Our laboratories and resellers run DNA amplification in thermal cyclers and need a steady supply of a basic consumable.
We want a single-use 0.5 mL thin-wall PCR tube with an attached flat cap.

1. Quantity: 20 million a year, delivered open in bags of 1,000. Cost: no more than 1.5 cents each, bagged.
2. Capacity: 0.5 mL of liquid with the cap shut and the liquid clear of the cap.
3. Racks and rotor adapters: the tube hangs by its rim in an 8.1 mm hole. The barrel must be 7.8 to 8.0 mm across just below the rim, the rim at most 10.5 mm across, and the length from rim to tip 27 to 30 mm.
4. Cycler block: the wells taper at 19 degrees included and are 7.6 mm across at the top of the taper. The tip may reach 13 mm below that level. Most runs use 0.1 mL, and the tube's wall may delay such a sample by no more than 10 seconds.
5. Heated lid: a flat plate at up to 105 °C presses each cap with 10 to 20 N. A 0.1 mL sample may lose no more than 2% in a three-hour run.
6. Centrifuge: 4,000 × g with 0.5 mL inside.
7. Handling: shut with at most 20 N and opened with at most 12 N, by one hand, at least 20 times. The cap needs a flat writing area at least 8 mm across.
8. Filling: an opening of at least 6 mm, with a 200 microlitre pipette tip able to reach the bottom.
9. Environment: storage at -80 °C, thawed before opening; autoclaving at 121 °C with the cap open; water, buffers, ethanol and a wipe with bleach. The liquid level must be visible, and nothing may leach into the sample.
10. Waste: we pay for disposal by weight, so no more than 0.4 g per tube.

## Design

**What the brief asks of a third of a gram of plastic**

1. *Pressure comes from the lid temperature.* At 105 °C, water vapour gives 1.2 bar. The trapped air, heated and squeezed by the expanding water, gives about 1.4 bar. Less the atmosphere outside, that leaves 1.6 bar. On a seal 6.86 mm across it pushes the cap with 0.16 MPa × π × 3.43² = 5.9 N. The lid presses with at least 10 N, so in the cycler the lid holds the cap and the tube only has to seal.

2. *The spin loads the rim and cone.* Tube and liquid weigh 0.85 g, so at 4,000 × g the rim carries 0.00085 × 4,000 × 9.81 = 33 N.

**One piece or several**

3. *Tube, strap and cap are one moulding.* A screw cap with a gasket would seal well, but it adds two pieces and an assembly step to each of 20 million tubes. A separate push-in cap needs no gasket, but it must be fed and joined, and it can be lost. At 1.5 cents, one shot with nothing to join is the clear choice.

4. *The material is clear medical polypropylene.* It can fold as a living hinge, bears ethanol and bleach, and stays solid at 121 °C, where polyethylene is close to melting. Polycarbonate is clearer, but a thin web of it would crack when folded. A high-flow grade is needed for the thin walls.

**A cone that lets heat through**

5. *The cone's wall is 0.3 mm.* A 0.1 mL sample wets about 79 mm² of cone. With a conductivity of 0.2 W/mK, the wall passes 0.2 × 79e-6 / 0.0003 = 0.053 W/K. The sample stores 0.42 J/K, so the delay is 0.42 / 0.053 = 7.9 s. A 0.5 mm wall would take 13 s and fail. A thinner wall would be quicker, but harder to fill and to keep even.

6. *The tip is round, with a 2.1 mm radius.* The well fixes the cone at 9.5 degrees to the axis. Run to a point, such a cone would be 3.8 / tan 9.5° = 22.7 mm deep, and the well allows 13. The round tip brings this to 12.1 mm. Its wall is 0.5 mm on the axis, where the melt enters. The inner radius is worked out so that the cone's wall stays even.

7. *The thin wall bears its loads.* Inside pressure is worst at the top of the cone: 0.16 × 3.3 / (0.3 × cos 9.5°) = 1.8 MPa. In the spin the worst place is about 5 mm above the tip, under 14 mm of liquid. The pressure there is 0.55 MPa and the stress 0.55 × 2.37 / 0.296 = 4.4 MPa, even with no support from outside. Polypropylene yields near 30 MPa when cold; at 105 °C it is much weaker, but there the well backs the cone.

**Barrel and rim**

8. *The length is 28 mm,* toward the short end of the allowed range to save plastic. The space below the shut plug is about 0.72 mL. A fill of 0.5 mL stands about 19.5 mm above the tip, 6 mm short of the plug.

9. *The barrel's wall is about 0.49 mm.* A 0.8 mm wall would add about 0.08 g and break the 0.4 g limit. The outside widens from 7.6 to 7.9 mm and the bore from 6.6 to 6.9 mm, which gives both about 0.6 degrees of draft.

10. *The rim is 9.9 mm across and 1 mm thick.* It overlaps a centred 8.1 mm hole by 0.9 mm all round. It also stiffens the mouth and gives the mould's stripper plate something to push on.

**A cap that snaps in and still opens**

11. *A hollow plug seals on a low ring in the bore.* A smooth plug would hold by friction alone and could creep back out. Here a 7.0 mm bead passes a 6.82 mm ring and lands on the ring's back, which slopes at 35 degrees and draws the cap down. The squeeze on the diameter is 0.18 mm in passing and 0.14 mm at the seat. A bead that sits deeper meets the 6.9 mm bore and still has 0.10 mm.

12. *The ring's front is long and flat, to keep the closing force low.* I estimate 55 N of radial pressure all round. With a friction of 0.2 that gives 11 N, and the slope brings it to about 13 N.

13. *Apart from the bead, the plug's wall thins toward its nose,* from 0.4 mm at the root to 0.25 mm before the nose is rounded, so that it fills from thick to thin and yields at the bead. Its root has a 0.2 mm fillet, because prying bends the plate there.

14. *The mouth opens to 7.6 mm,* since the plug swings in on an arc. Turning about a line 8.4 mm from the tube's axis, the bead's far side crosses the mouth 3.68 mm from that axis. The mouth's edge is at 3.8 mm.

15. *The cap is a flat plate, 9.9 mm across and 1 mm thick.* A domed cap would touch the heated lid at one point and leave little room for writing. A tab reaches 2.75 mm past the disc and thins to 0.6 mm at its end, on the side that faces down when shut, so that a thumb gets under it.

**Making the fold happen in one place**

16. *The strap is 0.7 mm thick, with a 0.25 mm web in its middle.* A strap of even thickness could bend anywhere, and the plug could miss the mouth. These thick ends are (0.7 / 0.25)³ = 22 times as stiff as the web. The web lies midway between the axes of tube and plug, which are 16.8 mm apart, so the fold lays one over the other.

17. *Web and ramps give the fold its length.* Shut, the strap's outer faces lie 2 mm apart, so the middle of the web follows a half circle of 1.75 mm diameter, 2.75 mm long. The notch is 3.5 mm long. The web's surface stretches by 0.25 / 1.75 = 14%, so it takes a set. Rounds of 1.5 mm radius lead from web to ramps, and 0.5 mm rounds keep the strap from tearing off rim and plate.

**Moulding: one shot, two undercuts**

- Injection moulding in a multi-cavity tool, cap open. At 20 million a year the tool's cost spreads thin.
- The halves part at the underside of rim, strap and cap, which lie in one plane. No seam crosses the ring or the bead, and no side action is needed.
- The melt enters at the tip, rises evenly round the core pin and crosses the web to fill the cap.
- The ring is an undercut of 0.08 / 6.82 = 1.2%. It lies about 1 mm below the rim, where the barrel can stretch as the core leaves.
- The bead is an undercut of 0.2 / 6.8 = 2.9%. The pin inside the plug is withdrawn first, so that the plug can give inward.
- A stripper plate pushes on the rim and on the cap plate round the plug, with no load on the hinge.
- Bore and plug are each held to ±0.04 mm, and each cavity is tuned for squeeze.

**From mould to bag**

- Bought parts: none. Nothing is joined.
- Mould, cool and strip from the cores.
- Inspect by camera; test samples for leaks and cap force.
- Bag 1,000, caps open. The bag is printed: "Let tubes cool before raising the cycler's lid. Hot caps can fly open and spray."

**Check against the brief**

1. Quantity: not shown; the number of cavities and the cycle time must be fixed and their yearly output worked out. Cost: not costed; one shot, no gasket, no latch and no assembly serve it, but the price per bagged tube must be worked out before release.
2. Capacity: met, 0.72 mL below the plug.
3. Rack: met. Barrel 7.9 mm, rim 9.9 mm, length 28 mm. The small round under the rim just reaches 8.1 mm.
4. Block: met. Cone 19 degrees, tip 12.1 mm down, wall delay 7.9 s as worked. A full 0.5 mL stands 7 mm above the well and follows more slowly.
5. Lid: the outer face is flat and the lid's 10 N exceeds the 5.9 N from inside. Sample loss, and the hot tube under 20 N: to be tested.
6. Spin: 4.4 MPa in the cone as worked; to be tested.
7. Handling: about 13 N to shut and 8 N to open, both estimates; forces and 20 openings to be tested. Writing area: met, 9.9 mm.
8. Filling: met, 6.82 mm at the ring, and the cone is still 3.6 mm across 1.5 mm above its floor, where a 200 microlitre pipette tip measures about 1 mm.
9. Environment: the material suits it; clarity, leaching and the cold hinge are to be tested.
10. Waste: met, 0.35 g.

Trade-offs, and what they leave open:
- There is no latch. Without a lid or cap lock, I estimate that the cap holds 6 to 8 N at 95 °C against 4.5 N from inside, and 5 to 7 N at 105 °C against 6 N. The tube must cool before the lid is raised. If it hasn't, the cap can fly open and spray hot sample at whoever leans over the block, so each bag carries this warning in print. Print doesn't remove the hazard, which stays open: either the cap gets a latch, or the buyer agrees to use cap locks. That choice is still to be made.
- The seal depends on tuning each cavity until the squeeze is right within 0.03 mm. Without this, bore and plug both at their loose limits would cut the squeeze in the bore from 0.10 to 0.02 mm. At their tight limits the forces would rise by about 0.26 / 0.18, to 19 N to shut and nearly 12 N to open.
- Prying brings the plug's root fillet close to yield. Whether it lasts 20 openings is unsettled: that must be tested, and the fillet enlarged if it cracks.
- The round tip can't stand on a bench.

design.py (build123d, millimetres) builds the pieces and their assembly, and ends with product, the parts list, where each made piece names the folder of its shop programs. Its other words: bodies: what moves as one, the first standing still; holds_by: the pair that keeps a setting, or hand, or load; stops: copies that meet at the end of a range; order: each copy with the way it comes from, and how far; show: about six seconds of the product at work; stands: false if it is held, hung or bolted down; tube: a soft hose that may be pinched shut; limbs: a latch, tab or flap that bends as part of its piece; yearly: how many are made in a year; spec: the ratings, loads, sizes and flows of such a product; tolerances: datums, sizes and fits that matter, by piece.

FILE: design.py
"""0.5 mL thin-wall PCR tube with a flat cap: one polypropylene moulding, open as it leaves the mould."""
from math import asin, cos, degrees, radians, sin, tan

from build123d import *


LENGTH = 28
BARREL_D = 7.9
SHOULDER_D = 7.6
CONE_ANGLE = 9.5  # to the axis
TIP_R = 2.1
RIM_D = 9.9
RIM_T = 1
DRAFT = 1
EDGE_R = 0.1

# Inside
CONE_WALL = 0.3  # thin, to pass the block's heat
TIP_WALL = 0.5  # thicker over the gate
MOUTH_D = 7.6  # clears the bead as it swings in
LEAD_IN = 1.3
BORE_D = 6.9  # just above and below the retaining ring; a bead that sits deep seals here
BORE_END_D = 6.6

# Strap and living hinge
CAP_X = 16.8
STRAP_W = 4
STRAP_T = 0.7
STRAP_BLEND = 0.5
WEB_T = 0.25
WEB_LAND = 1.5
WEB_BLEND = 1.5
NOTCH_L = 3.5

# Cap
PLATE_EDGE_R = 0.25
TAB_REACH = 7.7
TAB_R = 2.5
TAB_END_T = 0.6
TAB_TAPER = 1.3
PLUG_H = 2.5
PLUG_D = 6.8
PLUG_WALL = 0.4  # at the root
PLUG_ROOT_R = 0.2  # spares the plate when the tab is pried
NOSE_D = 6.7
NOSE_BORE = 6.2  # the wall tapers, so that it fills from thick to thin and yields at the bead
BEAD_START = 1.5

# Snap and seal: the bead slides in over the ring's long, flat front and lands on its steep back, which draws the cap shut
# Both come from one shot and shrink alike; each impression of the tool is tuned until the squeeze is right within 0.03
BEAD_D = 7
BEAD_H = 2.1
RING_D = 6.82  # the retaining ring's crest
SEAT_D = 6.86  # where the shut bead seals on the ring's back
CATCH_ANGLE = 35  # backs of ring and bead, to the axis
CATCH_R = 0.05  # their crests
SEAL_BAND = [-0.04, 0.04]  # on the bore with its ring, and on the plug with its bead

UNDER_RIM = LENGTH - RIM_T
HINGE_X = CAP_X / 2  # midway, so that the fold brings the plug into the mouth
TAB_X = CAP_X + TAB_REACH
STRAP_L = CAP_X - (RIM_D + BARREL_D) / 2  # its ends lie within rim and plate


def cone_start(radius, floor):
    """Where the cone leaves a round tip of that radius, whose lowest point is at floor."""
    return radius * cos(radians(CONE_ANGLE)), floor + radius * (1 - sin(radians(CONE_ANGLE)))


def cone_end(start, diameter):
    """Where the cone from start has widened to that diameter."""
    return diameter / 2, start[1] + (diameter / 2 - start[0]) / tan(radians(CONE_ANGLE))


def on_catch(diameter):
    """Where the ring's back has that diameter."""
    return diameter / 2, LENGTH - BEAD_H - (diameter - SEAT_D) / 2 / tan(radians(CATCH_ANGLE))


def wall_section():
    """Half section of tip, cone, barrel, rim and retaining ring."""
    lean = sin(radians(CONE_ANGLE))
    floor_r = TIP_R - (CONE_WALL - TIP_WALL * lean) / (1 - lean)  # keeps the cone's wall even
    outer, inner = cone_start(TIP_R, 0), cone_start(floor_r, TIP_WALL)
    neck = (BARREL_D / 2, UNDER_RIM)
    lead_end, ring = (BORE_D / 2, LENGTH - LEAD_IN), on_catch(RING_D)
    with BuildSketch(Plane.XZ) as section:
        with BuildLine():
            RadiusArc((0, 0), outer, -TIP_R)
            Polyline(outer, cone_end(outer, SHOULDER_D), neck, (RIM_D / 2, UNDER_RIM),
                     (RIM_D / 2 - RIM_T * tan(radians(DRAFT)), LENGTH), (MOUTH_D / 2, LENGTH), lead_end)
            TangentArc(ring, lead_end, tangent=(0, 1))
            Polyline(ring, on_catch(BORE_D), cone_end(inner, BORE_END_D), inner)
            RadiusArc(inner, (0, TIP_WALL), floor_r)
            Line((0, TIP_WALL), (0, 0))
        make_face()
        fillet(section.vertices().sort_by_distance(neck)[0], EDGE_R)
        fillet(section.vertices().sort_by_distance(ring)[0], CATCH_R)
    return section.sketch


def strap_section():
    """Side view of the strap: two thick ends ramp down to the hinge web."""
    with BuildSketch(Plane.XZ.shift_origin((HINGE_X, 0, UNDER_RIM))) as section:
        Rectangle(STRAP_L, STRAP_T, align=(Align.CENTER, Align.MIN))
        Polygon((-NOTCH_L / 2, STRAP_T), (-WEB_LAND / 2, WEB_T), (WEB_LAND / 2, WEB_T), (NOTCH_L / 2, STRAP_T),
                align=None, mode=Mode.SUBTRACT)
        fillet(section.vertices().group_by(Axis.Y)[1], WEB_BLEND)
    return section.sketch


def cap_outline():
    """The cap plate: a disc as wide as the rim, drawn out into the lift tab."""
    flank = 90 - degrees(asin((RIM_D / 2 - TAB_R) / (TAB_REACH - TAB_R)))
    with BuildSketch(Plane.XY.offset(UNDER_RIM)) as outline:
        with BuildLine():
            disc = CenterArc((CAP_X, 0), RIM_D / 2, flank, 360 - 2 * flank)
            nose = CenterArc((TAB_X - TAB_R, 0), TAB_R, -flank, 2 * flank)
            Line(disc @ 1, nose @ 0)
            Line(nose @ 1, disc @ 0)
        make_face()
    return outline.sketch


def plug_section():
    """Half section of the hollow plug with its sealing bead."""
    start, crest, nose = (PLUG_D / 2, BEAD_START), (BEAD_D / 2, BEAD_H), (NOSE_D / 2, PLUG_H)
    catch = (SEAT_D / 2, BEAD_H - (BEAD_D - SEAT_D) / 2 / tan(radians(CATCH_ANGLE)))
    with BuildSketch(Plane.XZ.shift_origin((CAP_X, 0, LENGTH))) as section:
        with BuildLine():
            TangentArc(catch, start, tangent=(0, -1))
            Line(catch, crest)
            TangentArc(crest, nose, tangent=(0, 1))
            Polyline(nose, (NOSE_BORE / 2, PLUG_H), (PLUG_D / 2 - PLUG_WALL, 0), (PLUG_D / 2, 0), start)
        make_face()
        fillet(section.vertices().sort_by_distance(crest)[0], CATCH_R)
        fillet(section.vertices().group_by(Axis.Y)[-1], EDGE_R)
    return section.sketch


def make_tube():
    with BuildPart() as tube:
        # Cap plate; its tab thins toward the end, so that a thumb gets under it
        extrude(cap_outline(), RIM_T, taper=DRAFT)
        fillet(tube.edges().group_by(Axis.Z)[-1], PLATE_EDGE_R)
        with BuildSketch(Plane.XZ):
            Polygon((TAB_X - TAB_TAPER, LENGTH), (TAB_X, UNDER_RIM + TAB_END_T), (TAB_X, LENGTH), align=None)
        extrude(amount=RIM_D / 2, both=True, mode=Mode.SUBTRACT)
        # Plug, rounded at its root
        revolve(plug_section(), Axis((CAP_X, 0, 0), (0, 0, 1)))
        fillet(tube.edges(Select.LAST).filter_by(GeomType.CIRCLE).group_by(Axis.Z)[0], PLUG_ROOT_R)
        # Strap and vessel
        extrude(strap_section(), STRAP_W / 2, both=True)
        revolve(wall_section(), Axis.Z)
        # Round roots keep the strap from tearing off rim and plate
        sides = tube.faces().filter_by(Plane.XZ).edges()
        fillet(sides.group_by(Axis.X)[0] + sides.group_by(Axis.X)[-1], STRAP_BLEND)
    return tube.part


if __name__ == "__main__":
    assembly = Compound(children=[
        Location((0, 0, 0)) * make_tube(),  # Tube-1
    ])

FOLDED_BACK = -103
PLUG_IN_BORE = ["cap", "Tube-1"]
CONE_IN_WELL = "friction of the cone, wedged in the block's well"
HOT_BAR = 1.6  # air and vapour over 0.5 mL of water at 105 C
WEIGHT = 0.0035  # newtons, empty
BARREL_GRIP = [0, -BARREL_D / 2, UNDER_RIM - 4]
RIM_GRIP = [0, -RIM_D / 2, LENGTH - RIM_T / 2]
product = {
    "name": "0.5 mL thin-wall PCR tube with flat cap",
    "yearly": 20_000_000,
    "pieces": {"Tube": {"folder": "tube", "material": "PP medical", "finish": "clear"}},
    "bodies": {"tube": ["Tube-1"]},
    "limbs": [{"name": "cap", "of": "Tube-1",
               "box": [[HINGE_X, -RIM_D, UNDER_RIM - 1], [TAB_X + 1, RIM_D, LENGTH + PLUG_H + 1]],
               "at": [HINGE_X, 0, LENGTH], "axis": [0, -1, 0], "range": [FOLDED_BACK, 180], "holds_by": PLUG_IN_BORE}],
    "stops": [{"joint": "cap", "at": 180, "between": ["cap", "Tube-1"]},  # plate on rim
              {"joint": "cap", "at": FOLDED_BACK, "between": ["cap", "Tube-1"]}],  # tab on barrel
    "order": [{"put": ["Tube-1"]}],
    "show": [{"move": {"cap": 165}, "seconds": 1.8}, {"move": {"cap": 180}, "seconds": 1.2},
             {"move": {"cap": 165}, "seconds": 1.2}, {"move": {"cap": 0}, "seconds": 1.8}],
    "stands": False,
    "tolerances": {"Tube": {"datums": [[-(MOUTH_D + RIM_D) / 4, 0, LENGTH]],
                            "features": [{"at": [-BORE_D / 2, 0, LENGTH - PLUG_H], "size": SEAL_BAND},
                                         {"at": [CAP_X + PLUG_D / 2, 0, LENGTH + BEAD_START / 2], "size": SEAL_BAND}]}},
    "spec": {
        "size": [RIM_D / 2 + TAB_X, RIM_D, LENGTH + PLUG_H], "grams": 0.35,
        "mates": [["Tube-1", "tube 0.5"]],
        "wetted": ["Tube-1"], "meets": ["water", "ethanol", "bleach", "autoclave"],
        # Ring and bead hold the cap with 31 N cold, 6 to 8 N at 95 C (the vapour pushes with 4.5 N), 5 to 7 N at 105 C (6 N),
        # and less as they creep. As with other plug caps without a latch, the hot rating holds under the cycler's lid or a cap lock
        "range_c": [-80, 105], "bar": HOT_BAR, "rcf": 4000,  # shut; it is autoclaved open, and thawed before opening
        "loads": [{"in": "Tube-1", "bar": HOT_BAR}],
        # The bead presses with 55 N all round in the ring; seated, with 32 N, and draws the plate down with 16 N; friction is 0.2
        "acts": [
            {"act": "lift", "mate": "bench", "from": 0, "to": 50, "grip": "Tube-1", "at": BARREL_GRIP,
             "by": [], "curve": [[0, WEIGHT], [50, WEIGHT]], "source": "worked"},
            {"act": "stand in rack", "mate": "tube 0.5 hole", "from": UNDER_RIM, "to": 0, "grip": "Tube-1", "at": RIM_GRIP,
             "by": [], "curve": [[UNDER_RIM, -WEIGHT], [0, -WEIGHT]], "source": "worked"},
            {"act": "snap cap close", "joint": "cap", "from": 0, "to": 180,
             "grip": "cap", "at": [CAP_X, 0, UNDER_RIM], "hold": "Tube-1", "by": [PLUG_IN_BORE],
             "curve": [[0, 0], [90, 0.3], [173, 0.3], [175, 9], [177.5, 13], [179.3, 11], [179.8, -12], [180, 13]],
             "source": "worked"},
            {"act": "take from rack", "mate": "tube 0.5 hole", "from": 0, "to": UNDER_RIM, "grip": "Tube-1", "at": RIM_GRIP,
             "by": [], "curve": [[0, WEIGHT], [UNDER_RIM, WEIGHT]], "source": "worked"},
            {"act": "seat in cycler block", "mate": "cycler block well", "from": 15, "to": 0, "grip": "Tube-1", "at": RIM_GRIP,
             "by": [CONE_IN_WELL], "curve": [[15, 0], [0.2, 0], [0, 3]], "source": "estimated"},
            {"act": "tube from hole", "mate": "cycler block well", "from": 0, "to": 15, "grip": "Tube-1", "at": RIM_GRIP,
             "by": [CONE_IN_WELL], "curve": [[0, 0], [0.1, 2], [0.3, 0.01], [15, 0.01]], "source": "estimated"},
            # Pried at the tab, the cap really bends and peels the bead out from that side, far more easily than a straight pull;
            # the plate sees 18 MPa beside the plug. Given on the hinge
            {"act": "snap cap open", "joint": "cap", "from": 180, "to": 0,
             "grip": "cap", "at": [TAB_X - TAB_TAPER, 0, LENGTH], "hold": "Tube-1", "by": [PLUG_IN_BORE],
             "curve": [[180, 0], [179.4, 5], [178.6, 8], [178.3, 5.5], [177, 4.3], [174.5, 1], [166, -0.2], [90, 0], [0, 0.2]],
             "source": "worked"},
        ],
    },
}
